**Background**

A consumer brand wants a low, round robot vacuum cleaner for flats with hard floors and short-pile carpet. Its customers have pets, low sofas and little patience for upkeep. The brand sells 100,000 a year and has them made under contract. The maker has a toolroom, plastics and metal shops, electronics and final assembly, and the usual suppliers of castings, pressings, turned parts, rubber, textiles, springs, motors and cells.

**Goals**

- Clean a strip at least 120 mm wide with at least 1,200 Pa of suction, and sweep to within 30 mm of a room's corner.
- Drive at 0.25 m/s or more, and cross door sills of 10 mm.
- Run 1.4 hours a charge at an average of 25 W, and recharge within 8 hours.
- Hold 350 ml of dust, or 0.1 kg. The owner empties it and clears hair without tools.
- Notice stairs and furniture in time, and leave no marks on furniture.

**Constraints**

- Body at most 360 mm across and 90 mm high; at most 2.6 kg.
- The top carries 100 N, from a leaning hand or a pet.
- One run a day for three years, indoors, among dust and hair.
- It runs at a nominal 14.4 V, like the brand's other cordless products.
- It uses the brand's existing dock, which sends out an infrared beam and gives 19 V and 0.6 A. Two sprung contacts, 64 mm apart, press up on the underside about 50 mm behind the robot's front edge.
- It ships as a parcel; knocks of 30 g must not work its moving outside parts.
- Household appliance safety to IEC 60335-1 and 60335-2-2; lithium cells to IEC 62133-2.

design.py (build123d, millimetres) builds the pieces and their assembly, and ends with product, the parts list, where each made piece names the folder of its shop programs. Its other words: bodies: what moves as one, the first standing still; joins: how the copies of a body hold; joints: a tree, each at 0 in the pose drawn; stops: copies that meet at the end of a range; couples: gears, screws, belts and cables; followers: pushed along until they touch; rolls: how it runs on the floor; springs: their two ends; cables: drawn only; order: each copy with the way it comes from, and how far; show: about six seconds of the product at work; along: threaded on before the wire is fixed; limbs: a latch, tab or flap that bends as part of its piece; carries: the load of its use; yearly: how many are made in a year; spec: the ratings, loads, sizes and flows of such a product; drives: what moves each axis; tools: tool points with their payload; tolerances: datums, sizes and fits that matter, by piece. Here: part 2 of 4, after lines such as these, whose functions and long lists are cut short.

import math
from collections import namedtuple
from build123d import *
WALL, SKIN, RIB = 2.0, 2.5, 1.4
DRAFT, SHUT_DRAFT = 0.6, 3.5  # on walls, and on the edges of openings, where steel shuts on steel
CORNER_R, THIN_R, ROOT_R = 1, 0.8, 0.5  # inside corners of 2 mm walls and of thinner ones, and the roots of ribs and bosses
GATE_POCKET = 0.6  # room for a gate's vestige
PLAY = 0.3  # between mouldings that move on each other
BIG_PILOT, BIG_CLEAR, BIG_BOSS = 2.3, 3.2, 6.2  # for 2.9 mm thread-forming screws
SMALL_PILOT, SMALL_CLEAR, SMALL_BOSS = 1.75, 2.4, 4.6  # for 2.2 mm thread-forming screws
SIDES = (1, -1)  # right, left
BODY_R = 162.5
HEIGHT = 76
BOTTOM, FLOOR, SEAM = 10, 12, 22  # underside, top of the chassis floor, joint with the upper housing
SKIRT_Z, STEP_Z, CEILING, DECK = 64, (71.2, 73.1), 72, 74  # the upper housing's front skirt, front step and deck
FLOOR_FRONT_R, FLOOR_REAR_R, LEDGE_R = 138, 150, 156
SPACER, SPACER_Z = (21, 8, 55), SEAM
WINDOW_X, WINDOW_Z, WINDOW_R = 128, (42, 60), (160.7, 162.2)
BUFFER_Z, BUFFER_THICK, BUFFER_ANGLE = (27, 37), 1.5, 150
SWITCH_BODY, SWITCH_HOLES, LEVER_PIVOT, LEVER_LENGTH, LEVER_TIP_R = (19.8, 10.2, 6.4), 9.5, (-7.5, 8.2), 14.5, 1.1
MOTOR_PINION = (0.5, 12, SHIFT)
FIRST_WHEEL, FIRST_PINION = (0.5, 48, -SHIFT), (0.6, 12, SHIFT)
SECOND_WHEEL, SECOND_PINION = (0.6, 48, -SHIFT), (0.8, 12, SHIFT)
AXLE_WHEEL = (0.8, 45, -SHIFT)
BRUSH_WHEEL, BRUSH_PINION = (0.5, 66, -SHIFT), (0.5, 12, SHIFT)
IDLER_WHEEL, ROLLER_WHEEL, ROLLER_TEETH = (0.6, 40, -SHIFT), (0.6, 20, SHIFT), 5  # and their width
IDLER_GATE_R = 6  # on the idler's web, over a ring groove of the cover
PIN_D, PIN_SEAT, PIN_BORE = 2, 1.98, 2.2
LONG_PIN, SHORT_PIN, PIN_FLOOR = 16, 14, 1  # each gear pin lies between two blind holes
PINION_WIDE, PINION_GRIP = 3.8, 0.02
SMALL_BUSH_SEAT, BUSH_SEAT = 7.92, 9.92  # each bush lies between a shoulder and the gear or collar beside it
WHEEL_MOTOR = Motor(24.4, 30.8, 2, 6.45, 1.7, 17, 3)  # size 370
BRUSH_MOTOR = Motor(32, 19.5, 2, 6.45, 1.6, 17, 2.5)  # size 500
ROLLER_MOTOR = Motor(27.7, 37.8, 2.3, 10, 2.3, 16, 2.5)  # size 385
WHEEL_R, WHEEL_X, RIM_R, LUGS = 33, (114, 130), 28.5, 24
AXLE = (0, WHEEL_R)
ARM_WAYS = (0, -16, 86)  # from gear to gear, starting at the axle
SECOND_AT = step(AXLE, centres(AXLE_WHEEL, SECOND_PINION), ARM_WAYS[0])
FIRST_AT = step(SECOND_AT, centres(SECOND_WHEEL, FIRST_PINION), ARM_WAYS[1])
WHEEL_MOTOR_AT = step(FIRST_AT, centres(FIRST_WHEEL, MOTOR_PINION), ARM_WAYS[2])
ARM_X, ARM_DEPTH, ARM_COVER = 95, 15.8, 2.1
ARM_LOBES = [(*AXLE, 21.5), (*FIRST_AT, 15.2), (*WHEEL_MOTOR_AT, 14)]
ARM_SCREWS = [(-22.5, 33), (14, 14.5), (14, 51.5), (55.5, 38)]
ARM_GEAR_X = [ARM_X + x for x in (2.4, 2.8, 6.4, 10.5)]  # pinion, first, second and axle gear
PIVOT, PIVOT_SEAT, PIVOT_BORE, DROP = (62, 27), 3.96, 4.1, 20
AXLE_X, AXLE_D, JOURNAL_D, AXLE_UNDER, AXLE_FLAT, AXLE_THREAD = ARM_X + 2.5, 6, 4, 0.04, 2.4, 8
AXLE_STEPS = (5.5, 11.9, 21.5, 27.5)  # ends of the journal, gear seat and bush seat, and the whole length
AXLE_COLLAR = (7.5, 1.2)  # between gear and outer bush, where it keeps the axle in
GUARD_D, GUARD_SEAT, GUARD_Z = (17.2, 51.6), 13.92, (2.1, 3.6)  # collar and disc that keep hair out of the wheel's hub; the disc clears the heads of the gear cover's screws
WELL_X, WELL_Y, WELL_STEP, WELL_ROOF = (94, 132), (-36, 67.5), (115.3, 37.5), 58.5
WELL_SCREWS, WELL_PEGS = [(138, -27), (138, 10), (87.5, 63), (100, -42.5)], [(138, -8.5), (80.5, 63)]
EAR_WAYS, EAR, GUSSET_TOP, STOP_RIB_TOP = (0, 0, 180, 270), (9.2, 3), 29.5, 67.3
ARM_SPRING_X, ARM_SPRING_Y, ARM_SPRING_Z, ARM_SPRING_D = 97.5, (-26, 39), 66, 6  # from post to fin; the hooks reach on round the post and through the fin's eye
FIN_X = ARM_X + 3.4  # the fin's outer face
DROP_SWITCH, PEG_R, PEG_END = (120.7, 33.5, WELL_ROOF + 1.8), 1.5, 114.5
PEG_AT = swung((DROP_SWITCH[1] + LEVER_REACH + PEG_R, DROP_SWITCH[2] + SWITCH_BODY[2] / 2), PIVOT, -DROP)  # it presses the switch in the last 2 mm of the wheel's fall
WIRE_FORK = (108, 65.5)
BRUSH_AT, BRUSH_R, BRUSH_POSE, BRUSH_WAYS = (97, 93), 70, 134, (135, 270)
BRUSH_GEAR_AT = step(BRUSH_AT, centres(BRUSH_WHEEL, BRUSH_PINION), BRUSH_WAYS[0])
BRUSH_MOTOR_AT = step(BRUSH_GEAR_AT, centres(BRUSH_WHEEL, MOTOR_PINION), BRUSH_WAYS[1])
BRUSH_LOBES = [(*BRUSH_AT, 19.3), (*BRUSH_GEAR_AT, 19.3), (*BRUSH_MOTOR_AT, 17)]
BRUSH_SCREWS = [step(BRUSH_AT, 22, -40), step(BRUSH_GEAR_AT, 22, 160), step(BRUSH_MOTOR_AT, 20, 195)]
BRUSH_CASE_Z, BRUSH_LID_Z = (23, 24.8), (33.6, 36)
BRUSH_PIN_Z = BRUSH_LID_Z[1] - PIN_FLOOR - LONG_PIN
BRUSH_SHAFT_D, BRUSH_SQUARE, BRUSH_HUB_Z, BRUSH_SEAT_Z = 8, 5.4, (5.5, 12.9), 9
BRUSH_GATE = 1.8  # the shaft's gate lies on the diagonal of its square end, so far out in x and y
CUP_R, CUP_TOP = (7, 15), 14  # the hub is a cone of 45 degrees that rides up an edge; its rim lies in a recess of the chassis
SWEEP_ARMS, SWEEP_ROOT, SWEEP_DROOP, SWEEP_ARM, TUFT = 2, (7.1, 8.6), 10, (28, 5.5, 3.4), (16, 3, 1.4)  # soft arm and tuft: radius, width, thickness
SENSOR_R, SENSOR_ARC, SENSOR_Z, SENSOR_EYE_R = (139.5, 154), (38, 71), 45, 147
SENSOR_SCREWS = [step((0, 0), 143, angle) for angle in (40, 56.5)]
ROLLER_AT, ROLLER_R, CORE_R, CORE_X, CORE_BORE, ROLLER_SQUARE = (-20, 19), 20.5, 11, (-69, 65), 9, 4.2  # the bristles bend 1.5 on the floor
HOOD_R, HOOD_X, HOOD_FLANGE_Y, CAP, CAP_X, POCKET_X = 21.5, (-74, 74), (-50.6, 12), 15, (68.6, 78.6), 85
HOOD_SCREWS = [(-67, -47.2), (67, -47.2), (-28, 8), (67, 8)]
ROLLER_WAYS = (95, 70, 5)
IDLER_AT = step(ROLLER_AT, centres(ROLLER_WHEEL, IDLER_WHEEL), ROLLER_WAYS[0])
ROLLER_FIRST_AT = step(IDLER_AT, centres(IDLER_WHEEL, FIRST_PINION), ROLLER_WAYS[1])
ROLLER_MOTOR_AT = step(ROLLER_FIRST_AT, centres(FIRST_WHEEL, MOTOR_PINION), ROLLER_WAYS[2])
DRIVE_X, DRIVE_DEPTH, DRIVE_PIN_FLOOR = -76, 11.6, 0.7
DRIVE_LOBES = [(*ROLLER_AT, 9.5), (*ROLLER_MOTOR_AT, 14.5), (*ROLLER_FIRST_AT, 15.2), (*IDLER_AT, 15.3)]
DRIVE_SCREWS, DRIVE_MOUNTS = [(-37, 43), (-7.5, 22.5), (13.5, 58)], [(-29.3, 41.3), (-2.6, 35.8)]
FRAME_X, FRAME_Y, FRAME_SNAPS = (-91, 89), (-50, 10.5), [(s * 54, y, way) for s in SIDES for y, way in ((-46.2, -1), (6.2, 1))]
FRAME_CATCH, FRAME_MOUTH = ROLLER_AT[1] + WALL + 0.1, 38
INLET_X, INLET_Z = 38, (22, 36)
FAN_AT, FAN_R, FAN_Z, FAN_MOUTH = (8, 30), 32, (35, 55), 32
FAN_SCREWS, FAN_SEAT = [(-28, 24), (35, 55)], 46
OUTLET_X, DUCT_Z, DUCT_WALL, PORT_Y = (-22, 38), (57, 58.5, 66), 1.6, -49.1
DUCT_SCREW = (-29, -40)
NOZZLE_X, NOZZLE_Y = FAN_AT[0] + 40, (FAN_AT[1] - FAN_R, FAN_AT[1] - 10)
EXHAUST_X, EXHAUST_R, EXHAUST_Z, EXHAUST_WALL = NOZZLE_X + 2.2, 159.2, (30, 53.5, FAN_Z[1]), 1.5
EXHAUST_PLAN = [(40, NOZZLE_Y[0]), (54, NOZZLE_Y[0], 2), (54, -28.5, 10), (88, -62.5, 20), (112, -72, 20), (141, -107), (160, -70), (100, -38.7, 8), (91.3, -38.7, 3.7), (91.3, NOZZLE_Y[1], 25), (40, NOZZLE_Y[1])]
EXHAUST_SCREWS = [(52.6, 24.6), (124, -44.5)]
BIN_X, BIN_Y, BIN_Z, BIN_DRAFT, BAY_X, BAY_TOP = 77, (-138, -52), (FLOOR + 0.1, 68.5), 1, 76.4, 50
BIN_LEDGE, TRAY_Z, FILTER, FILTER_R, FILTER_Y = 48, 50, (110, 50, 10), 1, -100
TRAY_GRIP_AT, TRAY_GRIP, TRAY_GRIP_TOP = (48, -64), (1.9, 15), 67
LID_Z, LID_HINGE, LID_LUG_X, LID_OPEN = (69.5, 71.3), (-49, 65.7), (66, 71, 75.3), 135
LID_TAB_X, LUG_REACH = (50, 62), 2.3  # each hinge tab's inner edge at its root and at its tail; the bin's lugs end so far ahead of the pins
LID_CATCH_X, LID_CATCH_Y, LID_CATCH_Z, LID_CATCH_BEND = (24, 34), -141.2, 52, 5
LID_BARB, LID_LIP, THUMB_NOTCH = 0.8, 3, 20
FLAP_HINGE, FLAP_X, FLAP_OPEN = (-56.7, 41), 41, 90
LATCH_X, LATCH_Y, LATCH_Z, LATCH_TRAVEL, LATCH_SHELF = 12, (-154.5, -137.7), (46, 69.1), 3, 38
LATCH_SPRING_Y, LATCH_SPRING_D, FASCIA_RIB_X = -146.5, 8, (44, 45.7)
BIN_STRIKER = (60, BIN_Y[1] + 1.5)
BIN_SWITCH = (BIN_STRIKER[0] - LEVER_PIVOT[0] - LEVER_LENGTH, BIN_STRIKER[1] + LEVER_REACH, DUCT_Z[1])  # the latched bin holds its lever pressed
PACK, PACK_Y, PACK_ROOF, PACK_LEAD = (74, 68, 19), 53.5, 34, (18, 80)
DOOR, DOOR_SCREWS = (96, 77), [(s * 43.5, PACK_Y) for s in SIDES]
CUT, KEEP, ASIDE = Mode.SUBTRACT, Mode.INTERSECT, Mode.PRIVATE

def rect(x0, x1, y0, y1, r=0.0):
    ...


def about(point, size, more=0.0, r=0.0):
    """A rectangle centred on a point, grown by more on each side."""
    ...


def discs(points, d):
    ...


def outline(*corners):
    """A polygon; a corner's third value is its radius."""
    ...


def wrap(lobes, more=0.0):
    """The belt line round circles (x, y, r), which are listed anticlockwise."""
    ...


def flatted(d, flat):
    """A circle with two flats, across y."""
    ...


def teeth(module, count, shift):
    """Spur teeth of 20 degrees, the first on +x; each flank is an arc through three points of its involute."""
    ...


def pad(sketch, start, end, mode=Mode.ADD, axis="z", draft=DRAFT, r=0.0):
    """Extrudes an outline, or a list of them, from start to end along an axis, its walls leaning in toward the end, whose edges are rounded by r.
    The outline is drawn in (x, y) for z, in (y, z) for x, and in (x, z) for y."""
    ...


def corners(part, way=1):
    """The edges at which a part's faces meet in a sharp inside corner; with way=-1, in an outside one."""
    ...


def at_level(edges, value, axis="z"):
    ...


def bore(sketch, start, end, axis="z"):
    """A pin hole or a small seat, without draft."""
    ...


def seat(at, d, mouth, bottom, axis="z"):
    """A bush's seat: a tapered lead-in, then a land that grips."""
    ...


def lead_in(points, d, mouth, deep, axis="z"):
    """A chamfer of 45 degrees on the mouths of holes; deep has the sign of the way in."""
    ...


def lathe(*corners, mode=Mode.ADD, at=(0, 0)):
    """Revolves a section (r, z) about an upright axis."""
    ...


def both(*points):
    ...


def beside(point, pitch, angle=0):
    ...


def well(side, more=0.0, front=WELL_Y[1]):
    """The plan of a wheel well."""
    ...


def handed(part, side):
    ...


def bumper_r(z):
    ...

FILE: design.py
def make_sensor_window():
    with BuildPart() as window:
        pad(discs([(0, 0)], 2 * WINDOW_R[1]) - discs([(0, 0)], 2 * WINDOW_R[0]), SEAM, HEIGHT, draft=0)
        pad(rect(-WINDOW_X, WINDOW_X, WINDOW_Z[0] - 0.5, WINDOW_Z[1] + 0.2), 170, 90, KEEP, "y")
    return window.part


BUFFER_R = bumper_r(BUFFER_Z[0])


def make_buffer_strip():
    with BuildPart() as strip:
        with BuildSketch(Plane.XZ.rotated((0, 0, 90 - BUFFER_ANGLE / 2))):
            add(rect(BUFFER_R, BUFFER_R + BUFFER_THICK, *BUFFER_Z))
        revolve(axis=Axis.Z, revolution_arc=BUFFER_ANGLE)
    return strip.part


def make_spacer():
    with BuildPart() as spacer:
        pad(rect(0, SPACER[0], 0, SPACER[2], 2), 0, SPACER[1], draft=0)
    return spacer.part


def make_battery_door():
    with BuildPart() as door:
        pad(about((0, PACK_Y), DOOR, r=3), BOTTOM, FLOOR, r=ROOT_R)
        for x in (-24, 0, 24):
            pad(about((x, PACK_Y), (1.2, PACK[1] - 8)), FLOOR, FLOOR + 0.7)
        for at in DOOR_SCREWS:
            lathe((0, BOTTOM), (2.9, BOTTOM), (2.9, BOTTOM + 0.2), (BIG_CLEAR / 2, BOTTOM + 1.5), (BIG_CLEAR / 2, FLOOR), (0, FLOOR), mode=CUT, at=at)
    return door.part


# ---------------------------------------------------------------- gears

def compound_gear(wheel, wheel_wide, pinion, pinion_wide):
    """A wheel on z = 0 with its pinion above it."""
    rim = wheel[0] * (wheel[1] / 2 - 4)
    with BuildPart() as gear:
        pad(teeth(*wheel), 0, wheel_wide, draft=0)
        bore(discs([(0, 0)], 2 * rim) - discs([(0, 0)], 6), 0, wheel_wide - 1.8)
        pad(teeth(*pinion), wheel_wide, wheel_wide + pinion_wide, draft=0)
        bore(discs([(0, 0)], PIN_BORE), 0, wheel_wide + pinion_wide)
    return gear.part


def make_pinion(shaft):
    with BuildPart() as pinion:
        pad(teeth(*MOTOR_PINION), 0, PINION_WIDE, draft=0)
        bore(discs([(0, 0)], shaft - PINION_GRIP), 0, PINION_WIDE)
    return pinion.part


def make_first_gear():
    return compound_gear(FIRST_WHEEL, 3, FIRST_PINION, 5.6)


def make_second_gear():
    return compound_gear(SECOND_WHEEL, 3.5, SECOND_PINION, 5.6)


def make_brush_gear():
    return compound_gear(BRUSH_WHEEL, 3, BRUSH_PINION, 4.5)


def make_axle_gear():
    with BuildPart() as gear:
        pad(teeth(*AXLE_WHEEL), 0, 4.8, draft=0)
        bore(discs([(0, 0)], 29) - discs([(0, 0)], 11), 0, 2.4)
        pad(discs([(0, 0)], 11), -2.3, 0)
        bore(flatted(AXLE_D - 0.07, AXLE_FLAT - 0.03), -2.3, 4.8)
        bore(discs([(0, 0)], AXLE_COLLAR[0] + 0.4), AXLE_X + AXLE_STEPS[1] - ARM_GEAR_X[3], 4.8)
    return gear.part


def make_idler_gear():
    with BuildPart() as gear:
        pad(teeth(*IDLER_WHEEL), 0, ROLLER_TEETH, draft=0)
        bore(discs([(0, 0)], 18.5) - discs([(0, 0)], 5.4), 0, ROLLER_TEETH - 2.2)
        pad(discs([(0, 0)], 5.4), 0, -3.6)
        bore(discs([(0, 0)], PIN_BORE), -3.6, ROLLER_TEETH)
    return gear.part


def make_roller_gear():
    """Its shaft runs down from the teeth to the square that drives the roller."""
    with BuildPart() as gear:
        pad(teeth(*ROLLER_WHEEL), 0, ROLLER_TEETH, draft=0)
        pad(discs([(0, 0)], 4.9), ROLLER_TEETH, 7.2, draft=0)
        pad(discs([(0, 0)], 5.92), 0, -6.5, draft=0)
        pad(discs([(0, 0)], 5.8), -6.5, -9.4)
        pad(about((0, 0), (ROLLER_SQUARE,) * 2, r=0.5), -9.4, -14.6)
        pad(discs([(0, 0)], 2.4), 7.2, -13, CUT)
    return gear.part


def make_brush_shaft():
    """The side brush's output gear, moulded with its shaft."""
    z0, z1 = BRUSH_CASE_Z[1] + 0.3, BRUSH_CASE_Z[1] + 4
    with BuildPart() as gear:
        pad(teeth(*BRUSH_WHEEL), z0, z1, draft=0)
        bore(discs([(0, 0)], 29) - discs([(0, 0)], BRUSH_SHAFT_D), z1 - 1.8, z1)
        pad(discs([(0, 0)], BRUSH_SHAFT_D), z0, BRUSH_HUB_Z[1])
        pad(about((0, 0), (BRUSH_SQUARE,) * 2, r=0.6), BRUSH_HUB_Z[1], BRUSH_SEAT_Z)
        pad(discs([(0, 0)], 4.5), z1, BRUSH_LID_Z[0] + 1.15)
        pad(discs([(0, 0)], 2.5), BRUSH_LID_Z[0] + 1.15, BRUSH_SEAT_Z + 8, CUT)
        bore(discs([(0, 0)], SMALL_PILOT), BRUSH_SEAT_Z, BRUSH_SEAT_Z + 8)
    return gear.part


# ---------------------------------------------------------------- wheel modules

ARM_MOTOR_SCREWS = beside(WHEEL_MOTOR_AT, WHEEL_MOTOR.pitch, ARM_WAYS[2] + 90)
ARM_JOINT_X = ARM_X + ARM_DEPTH


def hook_room(mode):
    """The recess in the fin's inner face that lets the spring's hook hang in the middle of the housing's slot."""
    y, z = ARM_SPRING_Y[1], ARM_SPRING_Z
    return pad(rect(y - 3, y + 7, z - 3, z + 6, CORNER_R), ARM_X - 2, FIN_X - RIB, mode, "x", SHUT_DRAFT, ROOT_R)


def make_wheel_gear_case(side=1, drilled=True):
    x0, x1, tab_y = ARM_X, ARM_X + WALL, ARM_SPRING_Y[1]
    with BuildPart() as case:
        pad(wrap(ARM_LOBES), x0, ARM_JOINT_X, axis="x")
        pad(wrap(ARM_LOBES, -WALL), x1, ARM_JOINT_X, CUT, "x", -DRAFT)
        pad(discs(ARM_SCREWS, SMALL_BOSS + 0.4), x0, ARM_JOINT_X, axis="x")
        # Pivot sleeve on a boxed web, and the fin that takes the spring and carries the drop switch's peg
        pad(discs([PIVOT], 8.6), x0, WELL_STEP[0] - 0.4, axis="x")
        pad([rect(FIRST_AT[0] + 13.3, PIVOT[0], PIVOT[1] + s * 2.1, PIVOT[1] + s * 4.2) for s in SIDES], x0, ARM_JOINT_X, axis="x")
        pad(rect(FIRST_AT[0] + 13.3, PIVOT[0], PIVOT[1] - 3, PIVOT[1] + 3), x0, x1, axis="x")
        pad(discs([PIVOT], 7), x0, WELL_X[0] + 0.4, axis="x")
        fin_y, fin_z = PEG_AT[0] + 2.2, ARM_SPRING_Z + 3.4
        pad(outline((tab_y - 5, 54.6), (tab_y + 3, 56.2), (tab_y + 11, 53.2), (fin_y, ARM_SPRING_Z - 2), (fin_y, fin_z, 1), (tab_y, fin_z, 1), (tab_y, ARM_SPRING_Z - 4)), x0, FIN_X, axis="x")
        pad(discs([PEG_AT], 2 * PEG_R + 0.4), x0, PEG_END, axis="x")
        bore(discs([(tab_y + 3.4, ARM_SPRING_Z)], 2.4), x0, x0 + 4, "x")
        pad(discs([PIVOT], PIVOT_BORE - 0.9), WELL_X[0], WELL_STEP[0], CUT, "x", -DRAFT)
        if drilled:  # straight, so that the arm bears on its pin at both ends
            bore(discs([PIVOT], PIVOT_BORE), WELL_X[0], WELL_STEP[0], "x")
        # Seats of the inner bush, the gear pins and the motor
        pad(discs([AXLE], 11.4), x1, AXLE_X + AXLE_STEPS[0] - 0.3, axis="x")
        seat(AXLE, SMALL_BUSH_SEAT, AXLE_X + AXLE_STEPS[0], AXLE_X + AXLE_STEPS[0] - 4.2, "x")
        pad(discs([AXLE], 5), AXLE_X + AXLE_STEPS[0], x1, CUT, "x")
        for at, x in ((FIRST_AT, ARM_GEAR_X[1]), (SECOND_AT, ARM_GEAR_X[2])):
            pad(discs([at], 5), x1, x - 0.2, axis="x")
            bore(discs([at], PIN_SEAT), x0 + PIN_FLOOR, x, "x")
        fillet([edge for x in (x1, FIN_X) for edge in at_level(corners(case.part), x, "x")], ROOT_R)
        hook_room(CUT)
        bore(discs([WHEEL_MOTOR_AT], WHEEL_MOTOR.boss + 0.1) + discs(ARM_MOTOR_SCREWS, 3.3), x0, x1, "x")
        pad(discs(ARM_SCREWS, SMALL_PILOT + 0.05), ARM_JOINT_X, x0, CUT, "x")
    return handed(case.part, side)


def make_wheel_gear_cover(side=1):
    x0, x1 = ARM_JOINT_X, ARM_JOINT_X + ARM_COVER
    with BuildPart() as cover:
        pad(wrap(ARM_LOBES, -0.17) + discs(ARM_SCREWS, SMALL_BOSS + 0.4), x0, x1, axis="x")
        pad(discs([AXLE], 14), x1, x0 + 7.4, axis="x")
        pad(discs([FIRST_AT], 5), x0, ARM_GEAR_X[1] + 8.8, axis="x")
        seat(AXLE, BUSH_SEAT, x0, x0 + 6, "x")
        pad(discs([AXLE], AXLE_D + 0.7), x0, x0 + 8, CUT, "x")
        bore(discs([FIRST_AT, SECOND_AT], PIN_D + 0.05), ARM_X, ARM_X + PIN_FLOOR + LONG_PIN + 0.1, "x")
        lead_in([FIRST_AT], PIN_D + 0.05, ARM_GEAR_X[1] + 8.8, 0.4, "x")
        lead_in([SECOND_AT], PIN_D + 0.05, x0, 0.3, "x")
        bore(discs(ARM_SCREWS, SMALL_CLEAR), x0, x1, "x")
    return handed(cover.part, side)


def make_hub_guard():
    """A disc in the mouth of the wheel's hub, on a collar that is pressed onto the gear cover's boss."""
    (collar_d, disc_d), (z0, z1) = GUARD_D, GUARD_Z
    with BuildPart() as guard:
        pad(discs([(0, 0)], collar_d), 0, z0)
        pad(discs([(0, 0)], disc_d), z0, z1)
        bore(discs([(0, 0)], GUARD_SEAT), 0, z1)
    return guard.part


def motor_notch(mode):
    """The gap in the housing's inner wall in which the motor swings."""
    return pad(outline((20.6, SEAM), (56.9, SEAM), (55, 56.4, 10), (22.5, 56.4, 10)), WELL_X[0] - 5, WELL_X[0] + 0.8, mode, "x", 0)


def ear():
    """A foot between two gussets, about its screw; the housing's wall stands on its -x side."""
    half, top = EAR[0] / 2, SEAM + EAR[1]
    with BuildPart() as foot:
        pad([rect(-6, 4, s * half, s * (half - RIB)) for s in SIDES], top, GUSSET_TOP)
        bore(outline((4.1, top), (4.1, GUSSET_TOP), (-3, GUSSET_TOP)), -EAR[0], EAR[0], "y")
        pad(rect(-6, 4.1, -half - 0.1, half + 0.1), SEAM, top)
    return foot.part


def make_wheel_housing(side=1):
    top, (tyre0, tyre1) = WELL_ROOF + 1.8, WHEEL_X
    arch = lambda r, x0, x1, y: pad(discs([AXLE], 2 * r), x0 - 1, x1 + 1, ASIDE, "x", 0) & pad(rect(x0, x1, -y, y), WELL_ROOF - 1, CEILING, ASIDE)
    switch_screws = beside(DROP_SWITCH, SWITCH_HOLES)
    with BuildPart() as tyre_room:
        add(arch(WHEEL_R + 2, tyre0 - 1.2, WELL_X[1] - 0.4, 30))
        fillet(tyre_room.edges().filter_by(GeomType.ELLIPSE), THIN_R)
    with BuildPart() as housing:
        pad(well(1, WALL), SEAM, top)
        add(arch(WHEEL_R + 3.8, tyre0 - 3, WELL_X[1] + 1.6, 30))
        fillet(corners(housing.part).filter_by_position(Axis.X, *WELL_X), THIN_R)
        # Four ears, and two tapered pegs that find the chassis
        add([Pos(*at) * Rot(0, 0, way) * ear() for at, way in zip(WELL_SCREWS, EAR_WAYS)])
        pad([about(WELL_PEGS[0], (7, 30)), about(WELL_PEGS[1], (7, 7))], SEAM, SEAM + WALL)
        pad(rect(WELL_X[1] + 1, WELL_PEGS[0][0], WELL_SCREWS[0][1], WELL_SCREWS[1][1]), SEAM, SEAM + WALL)
        pad(discs(WELL_PEGS, BIG_CLEAR - 0.2), SEAM, SEAM - 3, draft=8)
        # The spring's post with its buttress, and the fork for the switch's wires; the deck closes over post and fork
        pad(rect(ARM_SPRING_X - 1.4, ARM_SPRING_X + 1.4, ARM_SPRING_Y[0] - 3.2, ARM_SPRING_Y[0]), top, CEILING - 0.5)
        pad(rect(ARM_SPRING_X - RIB / 2, ARM_SPRING_X + RIB / 2, WELL_Y[0] - 1.4, ARM_SPRING_Y[0] - 2.5), top, ARM_SPRING_Z - 2)
        pad([about(at, (4, 1.7)) for at in beside(WIRE_FORK, 4.7, 90)], top, CEILING - 0.5)
        pad([rect(ARM_X + 7.2, tyre0 - 2, y - RIB / 2, y + RIB / 2) for y in (-3, 3)], top, STOP_RIB_TOP)  # ribs over the upper stop
        pad(well(1), SEAM, WELL_ROOF, CUT, r=ROOT_R)
        add(tyre_room.part, mode=CUT)
        pad(rect(ARM_X + 7.5, ARM_JOINT_X, -1, 1), WELL_ROOF, AXLE[1] + ARM_LOBES[0][2])  # the arm's upper stop
        pad(discs(switch_screws, SMALL_BOSS - 0.2), WELL_ROOF, WELL_ROOF - 5)
        bore(rect(ARM_X - 0.6, ARM_SPRING_X + 3.6, -24, PEG_AT[0]) + rect(ARM_X - 0.6, PEG_END + 0.4, PEG_AT[0] - 2.8, PEG_AT[0] + 2.8), WELL_ROOF - ROOT_R, top)
        motor_notch(CUT)
        bore(discs([PIVOT], PIVOT_SEAT), WELL_X[0] - 3, WELL_STEP[0] + 3, "x")
        bore(discs(WELL_SCREWS, BIG_CLEAR), SEAM, SEAM + EAR[1])
        bore(discs(switch_screws, SMALL_PILOT), WELL_ROOF - 5, top)
    return handed(housing.part, side)


def make_axle():
    journal, gear_seat, bush_seat, length = AXLE_STEPS
    r, rj, thread = (AXLE_D - AXLE_UNDER) / 2, (JOURNAL_D - AXLE_UNDER) / 2, length - AXLE_THREAD
    collar_r, collar_end = AXLE_COLLAR[0] / 2, gear_seat + AXLE_COLLAR[1]
    collar = [(r, gear_seat), (collar_r, gear_seat), (collar_r, collar_end), (r, collar_end)]
    with BuildPart() as axle:
        lathe((0, 0), (rj - 0.3, 0), (rj, 0.3), (rj, journal), (r - 0.3, journal), (r, journal + 0.3), *collar, (r, length - 0.3), (r - 0.3, length), (0, length))
        for start, end in ((0, gear_seat), (bush_seat, length)):
            bore([rect(-r, r, s * AXLE_FLAT, s * collar_r) for s in SIDES], start, end)
        lathe((0, length), (1.5, length), (1.5, thread), (1.25, thread), (1.25, thread - 2), (0, thread - 2.75), mode=CUT)  # M3
    return axle.part


WHEEL_WIDE, HUB_SEAT = WHEEL_X[1] - WHEEL_X[0], AXLE_X + AXLE_STEPS[3] - WHEEL_X[0]


def rim_keys(more=0.0):
    with BuildSketch() as sketch, PolarLocations(RIM_R, 6):
        Rectangle(2.4, 3 + 2 * more)
    return sketch.sketch


def rim_bead(mode, more=0.0):
    """The ring round the middle of the rim that keeps the tyre from walking off."""
    middle = WHEEL_WIDE / 2
    lathe((RIM_R - 1, middle - 1.6 - more), (RIM_R + 0.8, middle - 0.5 - more), (RIM_R + 0.8, middle + 0.5 + more), (RIM_R - 1, middle + 1.6 + more), mode=mode)


def make_wheel_hub():
    with BuildPart() as hub:
        lathe((RIM_R - 1.9, 0), (RIM_R - 0.1, 0), (RIM_R, WHEEL_WIDE / 2), (RIM_R - 0.1, WHEEL_WIDE), (RIM_R - 2, WHEEL_WIDE), (RIM_R - 2.6, HUB_SEAT + WALL, CORNER_R), (0, HUB_SEAT + WALL), (0, HUB_SEAT - 6),
              (5, HUB_SEAT - 6), (5.1, HUB_SEAT, CORNER_R), (RIM_R - 2.1, HUB_SEAT, CORNER_R))
        with BuildSketch(mode=ASIDE) as spokes, PolarLocations(16, 6):
            Rectangle(21.4, 1.4)
        pad(spokes.sketch, HUB_SEAT + WALL, HUB_SEAT + 4.4)
        fillet(at_level(corners(hub.part), HUB_SEAT + WALL), ROOT_R)
        rim_bead(Mode.ADD)
        for end in (0, WHEEL_WIDE):
            pad(rim_keys(), WHEEL_WIDE / 2, end)
        pad(flatted(AXLE_D + 0.04, AXLE_FLAT + 0.04), HUB_SEAT, 0, CUT, draft=-DRAFT)
        bore(discs([(0, 0)], 3.2), 0, WHEEL_WIDE)
    return hub.part


def make_tyre():
    with BuildPart() as tyre:
        pad(discs([(0, 0)], 2 * WHEEL_R - 3.2), 0, WHEEL_WIDE, draft=0)
        for row in (0, 1):
            with BuildSketch(mode=ASIDE) as lugs:
                with PolarLocations(WHEEL_R - 1, LUGS, start_angle=row * 180 / LUGS):
                    Rectangle(3, 5.2)
                Circle(WHEEL_R, mode=KEEP)
            pad(lugs.sketch, row * WHEEL_WIDE / 2, (row + 1) * WHEEL_WIDE / 2, draft=0)
        bore(discs([(0, 0)], 2 * RIM_R - 0.6) + rim_keys(0.05), 0, WHEEL_WIDE)
        rim_bead(CUT, 0.05)
    return tyre.part


# ---------------------------------------------------------------- side brushes

BRUSH_MOTOR_SCREWS = beside(BRUSH_MOTOR_AT, BRUSH_MOTOR.pitch, BRUSH_WAYS[1] + 90)


def make_brush_case(side=1):
    z0, z1 = BRUSH_CASE_Z
    with BuildPart() as case:
        pad(wrap(BRUSH_LOBES), z0, BRUSH_LID_Z[0])
        pad(discs(BRUSH_SCREWS, 7), z0, BRUSH_LID_Z[0])
        pad(wrap(BRUSH_LOBES, -1.8), z1, BRUSH_LID_Z[0], CUT, draft=-DRAFT)
        pad(discs([BRUSH_AT], 12.2), z0, BRUSH_HUB_Z[1] + 1)
        pad(discs([BRUSH_AT], BRUSH_SHAFT_D + 0.2), z1, BRUSH_HUB_Z[1] + 1, CUT)
        pad(discs([BRUSH_GEAR_AT], 4.6), z0, BRUSH_PIN_Z - PIN_FLOOR)
        bore(discs([BRUSH_GEAR_AT], PIN_SEAT), BRUSH_PIN_Z, z1)
        pad(discs(BRUSH_SCREWS, BIG_CLEAR), z0, BRUSH_LID_Z[0], CUT, draft=-DRAFT)
    return handed(case.part, side)

def make_brush_lid(side=1):
    z0, z1 = BRUSH_LID_Z
    with BuildPart() as lid:
        pad(wrap(BRUSH_LOBES, -0.1) + discs(BRUSH_SCREWS, 6.8), z0, z1)
        pad(wrap(BRUSH_LOBES, -1.8) - wrap(BRUSH_LOBES, -2.9), z0, z0 - 0.7)  # spigot
        pad(discs([BRUSH_GEAR_AT], 5), z0, z0 - 0.8)
        bore(discs([BRUSH_AT], 4.65), z0, z0 + 1.3)
        bore(discs([BRUSH_GEAR_AT], PIN_D + 0.05), z0 - 1, z1 - PIN_FLOOR + 0.1)
        lead_in([BRUSH_GEAR_AT], PIN_D + 0.05, z0 - 0.8, 0.4)
        pad(discs(SENSOR_SCREWS, SMALL_BOSS), z1, SENSOR_Z)
        pad(discs(SENSOR_SCREWS, SMALL_PILOT + 0.05), SENSOR_Z, z1 + 0.5, CUT)
        bore(discs([BRUSH_MOTOR_AT], BRUSH_MOTOR.boss + 0.1) + discs(BRUSH_MOTOR_SCREWS, 2.8) + discs(BRUSH_SCREWS, BIG_CLEAR), z0, z1)
    return handed(lid.part, side)


CUP_FLOOR, CUP_BOSS_R, SWEEP_BRIM = BRUSH_HUB_Z[0] + 1.6, 5.3, SWEEP_ROOT[1] + SWEEP_ARM[2] / 2 + 0.2


def droop(r, more=0.0):
    """A point on the middle line of a soft arm and its tuft, or so much above it."""
    return r, SWEEP_ROOT[1] - (r - SWEEP_ROOT[0]) * math.tan(math.radians(SWEEP_DROOP)) + more


def drooping(r0, r1, wide, thick):
    """A bar along that line, for each arm."""
    bar = pad(outline(droop(r0, -thick / 2), droop(r1, -thick / 2), droop(r1, thick / 2), droop(r0, thick / 2)), -wide / 2, wide / 2, ASIDE, "y", 0)
    return [place * bar for place in PolarLocations(0, SWEEP_ARMS).local_locations]


def cup_room(mode):
    rise = CUP_TOP - CUP_FLOOR
    return lathe((CUP_BOSS_R, CUP_FLOOR), (CUP_R[0] - 0.7, CUP_FLOOR), (CUP_R[0] - 0.7 + rise, CUP_TOP), (0, CUP_TOP), (0, BRUSH_HUB_Z[1]), (CUP_BOSS_R - 0.06, BRUSH_HUB_Z[1]), mode=mode)


def make_brush_hub():
    (z0, z1), (r0, r1) = BRUSH_HUB_Z, CUP_R
    with BuildPart() as hub:
        lathe((0, z0), (r0, z0), (r1, z0 + r1 - r0), (r1, CUP_TOP), (0, CUP_TOP))
        cup_room(CUT)
        with BuildSketch(mode=ASIDE) as notches, PolarLocations(r0 + 5, SWEEP_ARMS):
            Rectangle(10, SWEEP_ARM[1] + 0.3)
        pad(notches.sketch, z0, CUP_TOP, CUT)
        bore(about((0, 0), (BRUSH_SQUARE,) * 2, 0.06, 0.5), BRUSH_SEAT_Z, z1)
        for at in both((BRUSH_GATE, BRUSH_GATE), (BRUSH_GATE, -BRUSH_GATE)):  # dimples for the shaft's gate, whichever way round the hub goes on
            lathe((0, BRUSH_SEAT_Z), (0.9, BRUSH_SEAT_Z), (0.7, BRUSH_SEAT_Z - GATE_POCKET), (0, BRUSH_SEAT_Z - GATE_POCKET), mode=CUT, at=at)
        bore(discs([(0, 0)], 4.6), z0, BRUSH_SEAT_Z - 1.3)
        bore(discs([(0, 0)], SMALL_CLEAR), z0, z1)
    return hub.part


def make_brush_arms():
    """Soft arms, moulded over the roots of the tufts, on a ring that is stretched over the hub's boss."""
    r, top, brim = CUP_BOSS_R - 0.08, BRUSH_HUB_Z[1] - 0.1, SWEEP_BRIM
    with BuildPart() as arms:
        lathe((r, CUP_FLOOR), (CUP_R[0] - 0.8, CUP_FLOOR), (CUP_R[0] - 0.8 + brim - CUP_FLOOR, brim), (r + 1.8, brim), (r + 1.7, top), (r, top))
        add(drooping(SWEEP_ROOT[0], *SWEEP_ARM))
        add(drooping(TUFT[0], SWEEP_ARM[0] + 1, *TUFT[1:]), mode=CUT)
    return arms.part


def make_tuft():
    """Bent where it meets the floor; free, it is straight and reaches 3 mm lower."""
    (r0, wide, thick), spread = TUFT, SWEEP_ARM[0] + 2
    knee = SWEEP_ROOT[0] + (SWEEP_ROOT[1] - thick / 2) / math.tan(math.radians(SWEEP_DROOP))
    with BuildPart() as tuft:
        pad(outline(droop(r0, -thick / 2), (knee, 0), (BRUSH_R, 0), (BRUSH_R, thick), (knee, thick), droop(r0, thick / 2)), -6, 6, axis="y", draft=0)
        fringe = [p for k in range(5) for p in ((BRUSH_R - 0.3, -5 + 2.1 * k), (BRUSH_R - 0.3, -3.4 + 2.1 * k), (BRUSH_R - 18, (-3.15 + 2.1 * k) * 0.6))][:-1]
        pad(outline((r0, -wide / 2), (spread, -wide / 2), *fringe, (spread, wide / 2), (r0, wide / 2)), 0, BOTTOM, KEEP, draft=0)
    return tuft.part


def make_felt_washer():
    with BuildPart() as washer:
        pad(discs([(0, 0)], 14.4) - discs([(0, 0)], BRUSH_SHAFT_D), 0, 0.5)
    return washer.part


# ---------------------------------------------------------------- roller module

DRIVE_MOTOR_SCREWS = beside(ROLLER_MOTOR_AT, ROLLER_MOTOR.pitch, ROLLER_WAYS[2] + 90)
DRIVE_JOINT_X = DRIVE_X - DRIVE_DEPTH


def make_roller_housing():
    (y, z), (x0, x1), r = ROLLER_AT, HOOD_X, HOOD_R
    barrel = lambda radius: discs([ROLLER_AT], 2 * radius) & rect(y - 30, y + 30, z, z + 30)
    between = lambda a, b: pad(rect(a, b, y - 40, y + 40), z, z + 30, ASIDE)  # gives the end walls their draft
    flange = rect(x0 - 9, x1 + WALL, *HOOD_FLANGE_Y) - rect(-INLET_X - 4.5, INLET_X + 4.5, BIN_Y[1], PORT_Y)
    pocket = rect(x1, POCKET_X + WALL, y - CAP / 2 - 2.2, y + CAP / 2 + 2.2)
    with BuildPart() as room:
        add(pad(barrel(r), x0, x1, ASIDE, "x", 0) & between(x0, x1))
        pad(rect(x0, x1, y - r, y + r), z, FLOOR, draft=-DRAFT)
        pad(rect(x1 - 1, POCKET_X, y - CAP / 2 - 0.1, y + CAP / 2 + 0.1), z + CAP / 2 + 0.1, FLOOR, draft=-DRAFT)
        fillet(corners(room.part, -1).filter_by(lambda edge: (edge @ 0.5).Z > FLOOR + 0.1), CORNER_R)
    with BuildPart() as housing:
        pad(flange, z, z + 3)
        bore(flange, z + WALL, z + 3)
        add(pad(barrel(r + WALL), x0 - 9, x1 + WALL, ASIDE, "x", 0) & between(x0 - 9, x1 + WALL))
        pad(pocket, z, z + CAP / 2 + WALL)
        pad(rect(x0 - 9, x1 + WALL, y - r - WALL, y + r + WALL) + pocket, z, FLOOR)
        # Throat to the bin, the duct's post, and the lugs of the gear case
        pad(rect(-INLET_X - 2.6, INLET_X + 2.6, PORT_Y, y - 5), z, INLET_Z[1] + 2.4)
        pad(discs([DUCT_SCREW], BIG_BOSS - 0.8), INLET_Z[1] + 1, DUCT_Z[0])
        fillet(corners(housing.part).filter_by(lambda edge: edge.length > 3), THIN_R)
        for my, mz in DRIVE_MOUNTS:
            pad(rect(x0 - 5, x0 + 5, my - 2.1, my + 2.1), mz - 7, mz + 2.2)
        bore(outline((x0 - 10, z + 30), (x0 - 10, FLOOR), (x0 - WALL + (z - FLOOR) * math.tan(math.radians(DRAFT)), FLOOR), (x0 - WALL, z), (x0 - WALL, z + 30)), y - 40, y + 40, "y")  # the gear case's seat
        add(room.part, mode=CUT)
        pad(rect(-INLET_X, INLET_X, *INLET_Z, 2), PORT_Y, y, CUT, "y")
        bore(discs([ROLLER_AT], 13.1) + rect(y - 6.55, y + 6.55, FLOOR, z), x0 - WALL, x0 + 1, "x")
        bore(discs(DRIVE_MOUNTS, SMALL_PILOT), x0 - WALL, x0 + 3.8, "x")
        bore(discs(HOOD_SCREWS, BIG_CLEAR), z, z + WALL)
        pad(discs([DUCT_SCREW], BIG_PILOT + 0.1), DUCT_Z[0], DUCT_Z[0] - 10, CUT)
        for sx, sy, way in FRAME_SNAPS:
            bore(rect(sx - 5.4, sx + 5.4, sy - 2.5 * way, sy + 0.15 * way), z - 1, z + WALL + 1)
    return housing.part


def make_roller_gear_case():
    x0, x1 = DRIVE_X, DRIVE_X - WALL
    with BuildPart() as case:
        pad(wrap(DRIVE_LOBES), x0, DRIVE_JOINT_X, axis="x")
        pad(wrap(DRIVE_LOBES, -1.8), x1, DRIVE_JOINT_X, CUT, "x", -DRAFT)
        pad(discs(DRIVE_SCREWS, SMALL_BOSS + 0.4), x0, DRIVE_JOINT_X, axis="x")
        pad(discs([ROLLER_AT], 13), x0, x0 + WALL, axis="x")  # pilot in the housing
        pad(discs([ROLLER_AT], 13), x1, x0 - 5.9, axis="x")
        seat(ROLLER_AT, BUSH_SEAT, x0 - 6, x0, "x")
        bore(discs([ROLLER_AT], 6.6), x0, x0 + WALL, "x")
        pad(discs([ROLLER_FIRST_AT, IDLER_AT], 4.6), x1, x0 - 2.5, axis="x")
        bore(discs([ROLLER_FIRST_AT, IDLER_AT], PIN_SEAT), x0 - DRIVE_PIN_FLOOR, x0 - 2.5, "x")
        bore(discs([ROLLER_MOTOR_AT], ROLLER_MOTOR.boss + 0.1) + discs(DRIVE_MOTOR_SCREWS, 2.8) + discs(DRIVE_MOUNTS, SMALL_CLEAR), x0, x1, "x")
        pad(discs(DRIVE_SCREWS, SMALL_PILOT + 0.05), DRIVE_JOINT_X, x0, CUT, "x")
    return case.part


def make_roller_gear_cover():
    x0, x1, pin_end = DRIVE_JOINT_X, DRIVE_JOINT_X - WALL, DRIVE_X - DRIVE_PIN_FLOOR - SHORT_PIN - 0.1
    with BuildPart() as cover:
        pad(wrap(DRIVE_LOBES, -0.11) + discs(DRIVE_SCREWS, SMALL_BOSS + 0.4), x0, x1, axis="x")
        pad(discs([ROLLER_FIRST_AT, IDLER_AT], 4.6), x1, pin_end - DRIVE_PIN_FLOOR, axis="x")
        bore(discs([ROLLER_FIRST_AT, IDLER_AT], PIN_D + 0.05), x0, pin_end, "x")
        lead_in([ROLLER_FIRST_AT, IDLER_AT], PIN_D + 0.05, x0, -0.4, "x")
        bore(discs([IDLER_AT], 2 * IDLER_GATE_R + 3) - discs([IDLER_AT], 2 * IDLER_GATE_R - 3), x0, x0 - GATE_POCKET, "x")  # the vestige of the idler's gate runs round in it
        bore(discs([ROLLER_AT], 5.1) + discs(DRIVE_SCREWS, SMALL_CLEAR), x0, x1, "x")
    return cover.part


CORE_LENGTH, SLOT_R, SLOT_WIDE, SLOT_NECK = CORE_X[1] - CORE_X[0], (6.5, 8.5), 5, 2.4


def core_section():
    with BuildSketch() as sketch:
        Circle(CORE_R)
        Rectangle(CORE_BORE, CORE_BORE, mode=CUT)
        with PolarLocations(sum(SLOT_R) / 2, 4):
            Rectangle(SLOT_R[1] - SLOT_R[0], SLOT_WIDE, mode=CUT)
        with PolarLocations(CORE_R - 1, 4):
            Rectangle(4, SLOT_NECK, mode=CUT)
    return sketch.sketch


def strip_section(tip_r, tip_wide):
    """A blade or a row of bristles on a foot that fits the core's slots."""
    r0, r1, foot, neck = SLOT_R[0] + 0.05, SLOT_R[1] - 0.05, SLOT_WIDE / 2 - 0.1, SLOT_NECK / 2 - 0.05
    half = [(r0, foot), (r1, foot), (r1, neck), (CORE_R + 0.5, neck), (tip_r, tip_wide / 2)]
    return outline(*[(x, -y) for x, y in half], *half[::-1])


def make_roller_core():
    with BuildPart() as core:
        pad(core_section(), 0, CORE_LENGTH, draft=0)
    return core.part


BLADE_TIP = (ROLLER_R - 0.5, 1.0)  # the blades flex on the floor


def make_roller_blade():
    with BuildPart() as blade:
        pad(strip_section(*BLADE_TIP), 0, CORE_LENGTH, draft=0)
    return blade.part


def make_bristle_strip():
    with BuildPart() as strip:
        pad(strip_section(ROLLER_R, 3.6), 0, CORE_LENGTH, draft=0)
        with BuildSketch(Plane.XZ, mode=ASIDE) as gaps, Locations((ROLLER_R - 3, CORE_LENGTH / 2)), GridLocations(0, 5.5, 1, 23):
            Rectangle(8, 1.5)
        extrude(gaps.sketch, amount=3, both=True, mode=CUT)
    return strip.part


def roller_end():
    """A flange with a lip against hair, on a square plug that is pressed into the core below z = 0."""
    lathe((0, 0), (16, 0), (16, 3), (14.6, 3), (14.6, 1.6), (0, 1.6))
    pad(about((0, 0), (CORE_BORE,) * 2, 0.04, 0.8), 0, -5.2, draft=0)
    pad(about((0, 0), (CORE_BORE,) * 2, 0.04, 0.8), -5.2, -8, draft=10)  # lead-in


def make_roller_drive_end():
    with BuildPart() as end:
        roller_end()
        pad(discs([(0, 0)], 9), 1.6, 3.4)
        bore(about((0, 0), (ROLLER_SQUARE,) * 2, 0.1), -8, 3.4)
    return end.part


def make_roller_idle_end():
    with BuildPart() as end:
        roller_end()
        pad(discs([(0, 0)], 8), 1.6, 3.4)
        pad(discs([(0, 0)], 5.92), 3.4, 10, draft=0)
        pad(discs([(0, 0)], 5.4), -8, -1, CUT)
        pad(discs([(0, 0)], 2.6), -1, 8, CUT)
    return end.part


def make_roller_cap():
    length = CAP_X[1] - CAP_X[0]
    with BuildPart() as cap:
        pad(about((0, 0), (CAP, CAP), r=3), 0, length)
        seat((0, 0), BUSH_SEAT, 0, 6)
        pad(discs([(0, 0)], 7), 0, length - WALL, CUT)
    return cap.part


def make_roller_frame():
    (y, z), z0, catch = ROLLER_AT, BOTTOM - WALL, FRAME_CATCH
    with BuildPart() as frame:
        pad(rect(*FRAME_X, *FRAME_Y, 4), z0, BOTTOM)
        bore(rect(HOOD_X[0] + 0.8, CAP_X[0] + 0.4, y - FRAME_MOUTH / 2, y + FRAME_MOUTH / 2, 2), z0, BOTTOM)
        bore(rect(DRIVE_JOINT_X - WALL - 0.4, DRIVE_X + 0.4, y - 6, y + 6), BOTTOM - 0.9, BOTTOM)
        # The seat that holds the bearing cap up, and the lug that holds it in
        pad(rect(CAP_X[0] + 2, CAP_X[1] + 2.2, y - 5, y + 5), BOTTOM, z - CAP / 2 - 0.05)
        pad(rect(CAP_X[1] + 0.1, CAP_X[1] + 2.2, y - 5, y + 5), BOTTOM, z)
        # Four snap tabs, each over a window that lets the mould form its barb; the barbs are ramped, and a finger under a front corner peels them out
        for x, face, way in FRAME_SNAPS:
            pad(rect(x - 5, x + 5, face - 1.4 * way, face), BOTTOM, catch + 3)
            pad(outline((face - 0.5 * way, catch - 0.7), (face + 0.7 * way, catch + 0.5), (face + 0.7 * way, catch + 0.9), (face - 0.5 * way, catch + 2.7)), x - 4, x + 4, axis="x", draft=0)
            bore(rect(x - 4.8, x + 4.8, face, face + 1.5 * way), z0, BOTTOM)
    return frame.part


SCRAPER_X = (HOOD_X[0] + 2, CAP_X[0])


def scraper_section():
    y, z = ROLLER_AT[0] - FRAME_MOUTH / 2 - 0.4, BOTTOM - WALL
    return outline((y - 8, z - 1.4), (y - 1.8, z - 1.4), (y + 2.6, 0.6), (y + 3.4, 0.9), (y, z), (y - 8, z))


def make_scraper():
    with BuildPart() as scraper:
        pad(scraper_section(), *SCRAPER_X, axis="x", draft=0)
    return scraper.part


# ---------------------------------------------------------------- air way and bin

def duct_plan(more=0.0):
    """From the bin's outlet, narrowing to the fan's mouth."""
    (x0, x1), r = OUTLET_X, FAN_MOUTH / 2 + 3
    lobes = [(x0 + 6, PORT_Y - 10, 6), (x1 - 6, PORT_Y - 10, 6), (x1 - 6, PORT_Y + 18, 6), (*FAN_AT, r), (x0 + 6, PORT_Y + 18, 6)]
    return wrap(lobes, more)


def make_duct_floor():
    z0, z1, _ = DUCT_Z
    switch_screws = beside(BIN_SWITCH, SWITCH_HOLES)
    with BuildPart() as floor:
        pad(duct_plan(DUCT_WALL + 1.4) & rect(-60, 70, PORT_Y, 70), z0, z1)
        for at in FAN_SCREWS:
            pad(wrap([(*at, 4), (*FAN_AT, 12)]), z0, z1)
        pad(rect(DUCT_SCREW[0] - 4, BIN_SWITCH[0] + 9, PORT_Y + 3.5, DUCT_SCREW[1] + 4, 3), z0, z1)
        pad(discs(switch_screws, SMALL_BOSS), z0, z0 - 5.5)
        pad((duct_plan(DUCT_WALL + 1.4) - duct_plan(DUCT_WALL + 0.15)) & rect(-60, 70, PORT_Y + 16, 70), z1, z1 + 1)  # locates the hood
        bore(discs([FAN_AT], FAN_MOUTH) + discs([*FAN_SCREWS, DUCT_SCREW], BIG_CLEAR), z0, z1)
        bore(discs(switch_screws, SMALL_PILOT), z0 - 5.5, z1)
    return floor.part


def duct_room(mode):
    """The air's way under the hood; it runs on past the hood's mouth."""
    return pad(duct_plan(), *DUCT_Z[1:], mode, draft=SHUT_DRAFT, r=THIN_R)


def make_duct_hood():
    _, z0, z1 = DUCT_Z
    with BuildPart() as hood:
        pad(duct_plan(DUCT_WALL), z0, z1 + DUCT_WALL, draft=SHUT_DRAFT, r=THIN_R + DUCT_WALL)
        duct_room(CUT)
        pad(rect(-60, 70, PORT_Y - 30, PORT_Y), z0, CEILING, CUT, draft=-DRAFT)
    return hood.part


def exhaust_plan(less=0.0):
    """It runs on past both ends of the duct."""
    with BuildSketch() as plan:
        add(outline(*EXHAUST_PLAN))
        if less:
            offset(amount=-less)
    return plan.sketch


def exhaust_ends(less=0.0):
    return discs([(0, 0)], 2 * (EXHAUST_R - less)) & rect(EXHAUST_X + less, BODY_R, -BODY_R, BODY_R)


def roller_arch(more):
    return discs([ROLLER_AT], 2 * (HOOD_R + WALL + 0.5 + more))


def exhaust_room(mode):
    """The air's way: over a sill at the fan's nozzle, and over the arch that clears the roller's housing. Each mouth lies between two leaning cheeks."""
    floor, top = EXHAUST_Z[0] + EXHAUST_WALL, EXHAUST_Z[1]
    with BuildSketch() as side:
        add(rect(-BODY_R, BODY_R, floor, top) - roller_arch(EXHAUST_WALL))
        fillet(side.vertices().sort_by_distance((*ROLLER_AT, 0))[:2], WALL)
    with BuildPart() as mouths:
        pad(exhaust_plan(EXHAUST_WALL + 0.2), top, floor, draft=SHUT_DRAFT)
        bore(rect(30, EXHAUST_X + 5, -10, 30), floor, FAN_Z[0] + EXHAUST_WALL)
        pad(exhaust_ends(EXHAUST_WALL), top, floor, r=THIN_R)
    with BuildPart() as room:
        pad(exhaust_plan(EXHAUST_WALL), top, floor - 1)
        pad(side.sketch, 0, BODY_R, KEEP, "x", 0)
        fillet(corners(room.part, -1).filter_by(lambda edge: edge.bounding_box().max.Z < top - 1), THIN_R)
        add(mouths.part, mode=KEEP)
    return room.part if mode == ASIDE else add(room.part, mode=mode)


def make_exhaust_duct():
    z0, z1, _ = EXHAUST_Z
    with BuildPart() as duct:
        pad(exhaust_plan() & exhaust_ends(), z1, z0)
        bore(roller_arch(0), 0, BODY_R, "x")
        exhaust_room(CUT)
    return duct.part


def make_exhaust_lid():
    _, z0, z1 = EXHAUST_Z
    with BuildPart() as lid:
        pad(exhaust_plan() & exhaust_ends(), z0, z1)
        pad([rect(x - 3, x + 3, y - 10, y) & exhaust_ends() for x, y in EXHAUST_SCREWS], z0, z1)
        pad(discs(EXHAUST_SCREWS, 7.6), z0, z1)
        pad((exhaust_plan(EXHAUST_WALL + 0.15) - exhaust_plan(EXHAUST_WALL + 1.35)) & exhaust_ends(8), z0, z0 - 0.8)  # locates the duct
        bore(discs(EXHAUST_SCREWS, BIG_CLEAR), z0, z1)
    return lid.part


GASKET_THICK, PORT_GASKET, GASKET_WEB = 3, 4, 3.5
NOZZLE = (NOZZLE_Y[1] - NOZZLE_Y[0] - 2 * EXHAUST_WALL, FAN_Z[1] - FAN_Z[0] - 2 * EXHAUST_WALL)
INLET = (2 * INLET_X, INLET_Z[1] - INLET_Z[0])
OUTLET = (OUTLET_X[1] - OUTLET_X[0], DUCT_Z[2] - DUCT_Z[1] - 1)
OUTLET_AT = (sum(OUTLET_X) / 2, DUCT_Z[1] + OUTLET[1] / 2)


def port_gasket(port):
    with BuildPart() as gasket:
        pad(about((0, 0), port, GASKET_WEB, 3) - about((0, 0), port, r=2), 0, PORT_GASKET, draft=0)
    return gasket.part


def make_inlet_gasket():
    return port_gasket(INLET)


def make_outlet_gasket():
    return port_gasket(OUTLET)


def make_exhaust_gasket():
    with BuildPart() as gasket:
        pad(about((0, 0), NOZZLE, 2.8, 4.8) - about((0, 0), NOZZLE, r=2), 0, GASKET_THICK, draft=0)
    return gasket.part


def make_fan_gasket():
    with BuildPart() as gasket:
        pad(discs([(0, 0)], FAN_MOUTH + 10) - discs([(0, 0)], FAN_MOUTH), 0, GASKET_THICK, draft=0)
    return gasket.part


def bin_plan(more=0.0):
    return rect(-BIN_X - more, BIN_X + more, BIN_Y[0] - more, BIN_Y[1] + more, max(5 + more, 1))


def bin_lean(z):
    """How far the bin's walls stand in from its rim at a height."""
    return (BIN_Z[1] - z) * math.tan(math.radians(BIN_DRAFT))


def bin_room(mode):
    """The clean room above the filter tray's ledge, and the dust room below it."""
    return [pad(bin_plan(-1.5), BIN_Z[1], BIN_LEDGE, mode, draft=BIN_DRAFT), pad(bin_plan(-2.7 - bin_lean(BIN_LEDGE)), BIN_LEDGE, BIN_Z[0] + 1.8, mode, draft=BIN_DRAFT, r=CORNER_R)]


def bin_ports(mode):
    return pad([about((0, sum(INLET_Z) / 2), INLET, r=2), about(OUTLET_AT, OUTLET, r=2)], BIN_Y[1], BIN_Y[1] - 4, mode, "y")


def make_bin():
    (z0, z1), front, (hy, hz), (fy, fz) = BIN_Z, BIN_Y[1], LID_HINGE, FLAP_HINGE
    with BuildPart() as tub:
        pad(bin_plan(), z1, z0, draft=BIN_DRAFT, r=CORNER_R + 1.8)
        pad(rect(-BIN_X + 6, BIN_X - 6, BIN_Y[0], BIN_Y[0] + 5), z1, z0, draft=BIN_DRAFT)  # a square heel, to which the fascia's floor is welded
        pad(rect(-INLET_X - 5, INLET_X + 5, INLET_Z[0] - 4.5, z1), front - 1.4, front, axis="y")  # flat land for the gaskets
        pad(rect(BIN_STRIKER[0] - 1.3, BIN_STRIKER[0] + 1.3, front - 1.2, BIN_STRIKER[1] + 0.05), z1, DUCT_Z[1] + 0.5)  # presses the bin's switch
        bin_room(CUT)
        pad([rect(s * (FLAP_X + 0.3), s * (FLAP_X + 3), fy - 3.4, front - 2.5) for s in SIDES], z0 + 1, fz + 3)  # saddles of the flap
        fillet(at_level(corners(tub.part), z0 + 1.8), ROOT_R)
        for s in SIDES:
            pad(outline((front - 1, z1), (front - 1, hz - 7), (hy + LUG_REACH, hz - 2), (hy + LUG_REACH, z1)), s * LID_LUG_X[0], s * LID_LUG_X[1], axis="x", draft=0)
            pad(rect(s * (FASCIA_RIB_X[1] + 0.1), s * (FASCIA_RIB_X[1] + 1.5), BIN_Y[0] - 1.2, BIN_Y[0] + 0.8), z1, z1 - 12)  # tongues that locate the fascia
            bore(discs([FLAP_HINGE], 2.7) + rect(fy - 1.35, fy + 1.35, fz, fz + 4), s * FLAP_X, s * (FLAP_X + 3.2), "x")
        bore(discs([LID_HINGE], PIN_BORE), -BIN_X, BIN_X, "x")
        bin_ports(CUT)
    return tub.part


def make_bin_lid():
    (z0, z1), front, (hy, hz) = LID_Z, BIN_Y[1], LID_HINGE
    with BuildPart() as lid:
        pad(bin_plan() & rect(-BIN_X, BIN_X, BIN_Y[0] + 0.3, front), z0, z1)
        for s in SIDES:
            x0, x1 = s * (LID_LUG_X[1] + PLAY), s * LID_LUG_X[2]
            # A wide tab that swings round the bin's lug; its tail stops the open lid on the bin's wall
            root, tail = (s * x for x in LID_TAB_X)
            pad(outline(*[(root, front - 3), (x1, front - 3), (x1, hy + 7), (tail, hy + 7), (tail, hy + 4), (root, front)][::s]), z0, z1)
            pad(discs([LID_HINGE], 5.2) + rect(hy - 2.6, hy + 2.6, hz, z0), x0, x1, axis="x", draft=0)
            pad(about((s * (FILTER[0] / 2 - 1.5), FILTER_Y), (1.4, 30)), z0, TRAY_Z + 1.9 + FILTER[2])  # holds the filter down, and with it the tray on its seal
            # A catch whose square barb lies under a ledge of the fascia; a thumb presses it in with 7 N, and lifts the lid by the lip above it
            y, z = LID_CATCH_Y, LID_CATCH_Z
            lip = [(y - LID_LIP, z1), (y - LID_LIP, z0), (y + 0.2, z0)]
            barb = [(y + 0.2, z), (y - LID_BARB, z), (y - LID_BARB, z - 0.4), (y + 0.6, z - 2.8), (y + 1.3, z - 2.8)]
            pad(outline(*lip, *barb, (y + 1.5, z0), (BIN_Y[0] + 1, z0), (BIN_Y[0] + 1, z1)), s * LID_CATCH_X[0], s * LID_CATCH_X[1], axis="x", draft=0)
        bore(discs([LID_HINGE], PIN_SEAT), -BIN_X, BIN_X, "x")
    return lid.part


def make_lid_seal():
    with BuildPart() as seal:
        pad(bin_plan(-0.3) - bin_plan(-3.5), 0, 1.5)
    return seal.part


def tray_plan(more=0.0):
    return bin_plan(more - 1.7 - bin_lean(TRAY_Z))


def make_tray_seal():
    """It lies on the bin's ledge, and wipes the wall above it."""
    with BuildPart() as seal:
        pad(tray_plan(0.7) - tray_plan(-3.2), 0, GASKET_THICK, draft=0)
    return seal.part


def make_filter_tray():
    z0, z1, at, (fy, fz) = TRAY_Z, TRAY_Z + 1.6, (0, FILTER_Y), FLAP_HINGE
    with BuildPart() as tray:
        pad(tray_plan(), z0, z1)
        pad(about(at, FILTER, 1.7, FILTER_R + 1.7), z1, z1 + 7)
        pad(about(at, FILTER, 0.1, FILTER_R + 0.1), z1, z1 + 7, CUT, draft=-DRAFT)
        pad(about((0, fy - 12), (20, 1.4)), z0, fz + 0.7)  # the flap's stop
        pad([about(grip, TRAY_GRIP) for grip in both(TRAY_GRIP_AT)], z1, TRAY_GRIP_TOP)  # tabs to lift it by
        fillet(corners(tray.part), THIN_R)
        for x, y in both((26.5, FILTER_Y - 11.5), (26.5, FILTER_Y + 11.5)):
            bore(about((x, y), (50, 20), r=1.5), z0, z1)
    return tray.part


def make_inlet_flap():
    """It hangs from its pivot, which is the x axis."""
    with BuildPart() as flap:
        pad(rect(-FLAP_X, FLAP_X, INLET_Z[0] - 2 - FLAP_HINGE[1], 0, 0.5), -0.6, 0.6, axis="y")
        pad(discs([(0, 0)], 2.4), -FLAP_X - 3, FLAP_X + 3, axis="x", draft=0)
    return flap.part


def make_flap_keeper():
    """A bar across the two saddles, with a finger in each."""
    with BuildPart() as keeper:
        pad(rect(-FLAP_X - 2.6, FLAP_X + 2.6, -3, 1.2), 3, 4.5)
        pad([rect(s * (FLAP_X + 0.7), s * (FLAP_X + 2.6), -1.2, 1.2) for s in SIDES], 3, 1.45)
    return keeper.part


def fascia_outline(less):
    z0, z1, low = BIN_Z[0] + less, LID_Z[1] - less, BIN_X - bin_lean(BIN_Z[0]) - less
    return outline((-low, z0), (low, z0), (BIN_X - less, z1), (less - BIN_X, z1))


def fascia_room(mode):
    z0, z1, front, y0, low = BIN_Z[0], LID_Z[1], BIN_Y[0] + 3, LATCH_Y[0] - 0.15, LATCH_Z[0] - LATCH_TRAVEL
    latch_back = pad(outline((-170, low), (y0, low), (y0 + bin_lean(low) - bin_lean(z1), z1), (-170, z1)), -BIN_X, BIN_X, ASIDE, "x", 0)
    with BuildPart() as room:
        lathe((0, FLOOR), (FLOOR_REAR_R - 0.7, FLOOR), (BODY_R - SKIN, SEAM - 1.6, 1.5), (BODY_R - SKIN - 0.55, DECK, 4.5), (0, DECK))
        pad(fascia_outline(1.9), front, -170, KEEP, "y")
        for s in SIDES:
            pad(rect(s * (LATCH_X - 0.05), s * (LATCH_X + 1.9), z0, z1), -170, front, CUT, "y", 0.5)  # guides of the latch, at its sides and parallel to its back
            add(pad(rect(s * (LATCH_X - 2), s * (LATCH_X + 1), low, z1), -170, front, ASIDE, "y") & latch_back, mode=CUT)
            pad(rect(s * FASCIA_RIB_X[0], s * FASCIA_RIB_X[1], z0, z1), -170, front, CUT, "y", 0.5)
            pad(rect(s * (LATCH_X + 0.7), s * (FASCIA_RIB_X[1] - 0.6), LID_CATCH_Z - 0.2, LID_CATCH_Z + 1.7), -170, LID_CATCH_Y, CUT, "y", 0.5)  # ledge for the lid's catch
        pad(rect(-LATCH_X - 1, LATCH_X + 1, LATCH_SHELF - WALL, LATCH_SHELF + 0.2), -170, front, CUT, "y", 0.5)
        fillet(corners(room.part, -1).filter_by(lambda edge: (edge @ 0.5).Y < front - 0.1), THIN_R)
        for s in SIDES:
            pad(outline((LID_CATCH_Y - 1, LID_CATCH_Z + 1.7), (LID_CATCH_Y + 0.1, LID_CATCH_Z + 0.6), (LID_CATCH_Y + 0.1, LID_CATCH_Z + 1.7)), s * (LID_CATCH_X[0] - 1), s * (LID_CATCH_X[1] + 1), axis="x", draft=0)
    return room.part if mode == ASIDE else add(room.part, mode=mode)


def top_slots(mode):
    """The fascia's slot for the latch's tooth, and its notch for a thumb behind each catch of the lid."""
    slot = lambda x, wide, y, z: pad(rect(x - wide / 2, x + wide / 2, z, HEIGHT), y, BIN_Y[0] + 2, mode, "y", -3)
    return [slot(0, 12.8, LATCH_Y[0] + 1, LATCH_Z[1] - 1), *(slot(s * sum(LID_CATCH_X) / 2, THUMB_NOTCH, -BODY_R, LID_CATCH_Z + 3.5) for s in SIDES)]
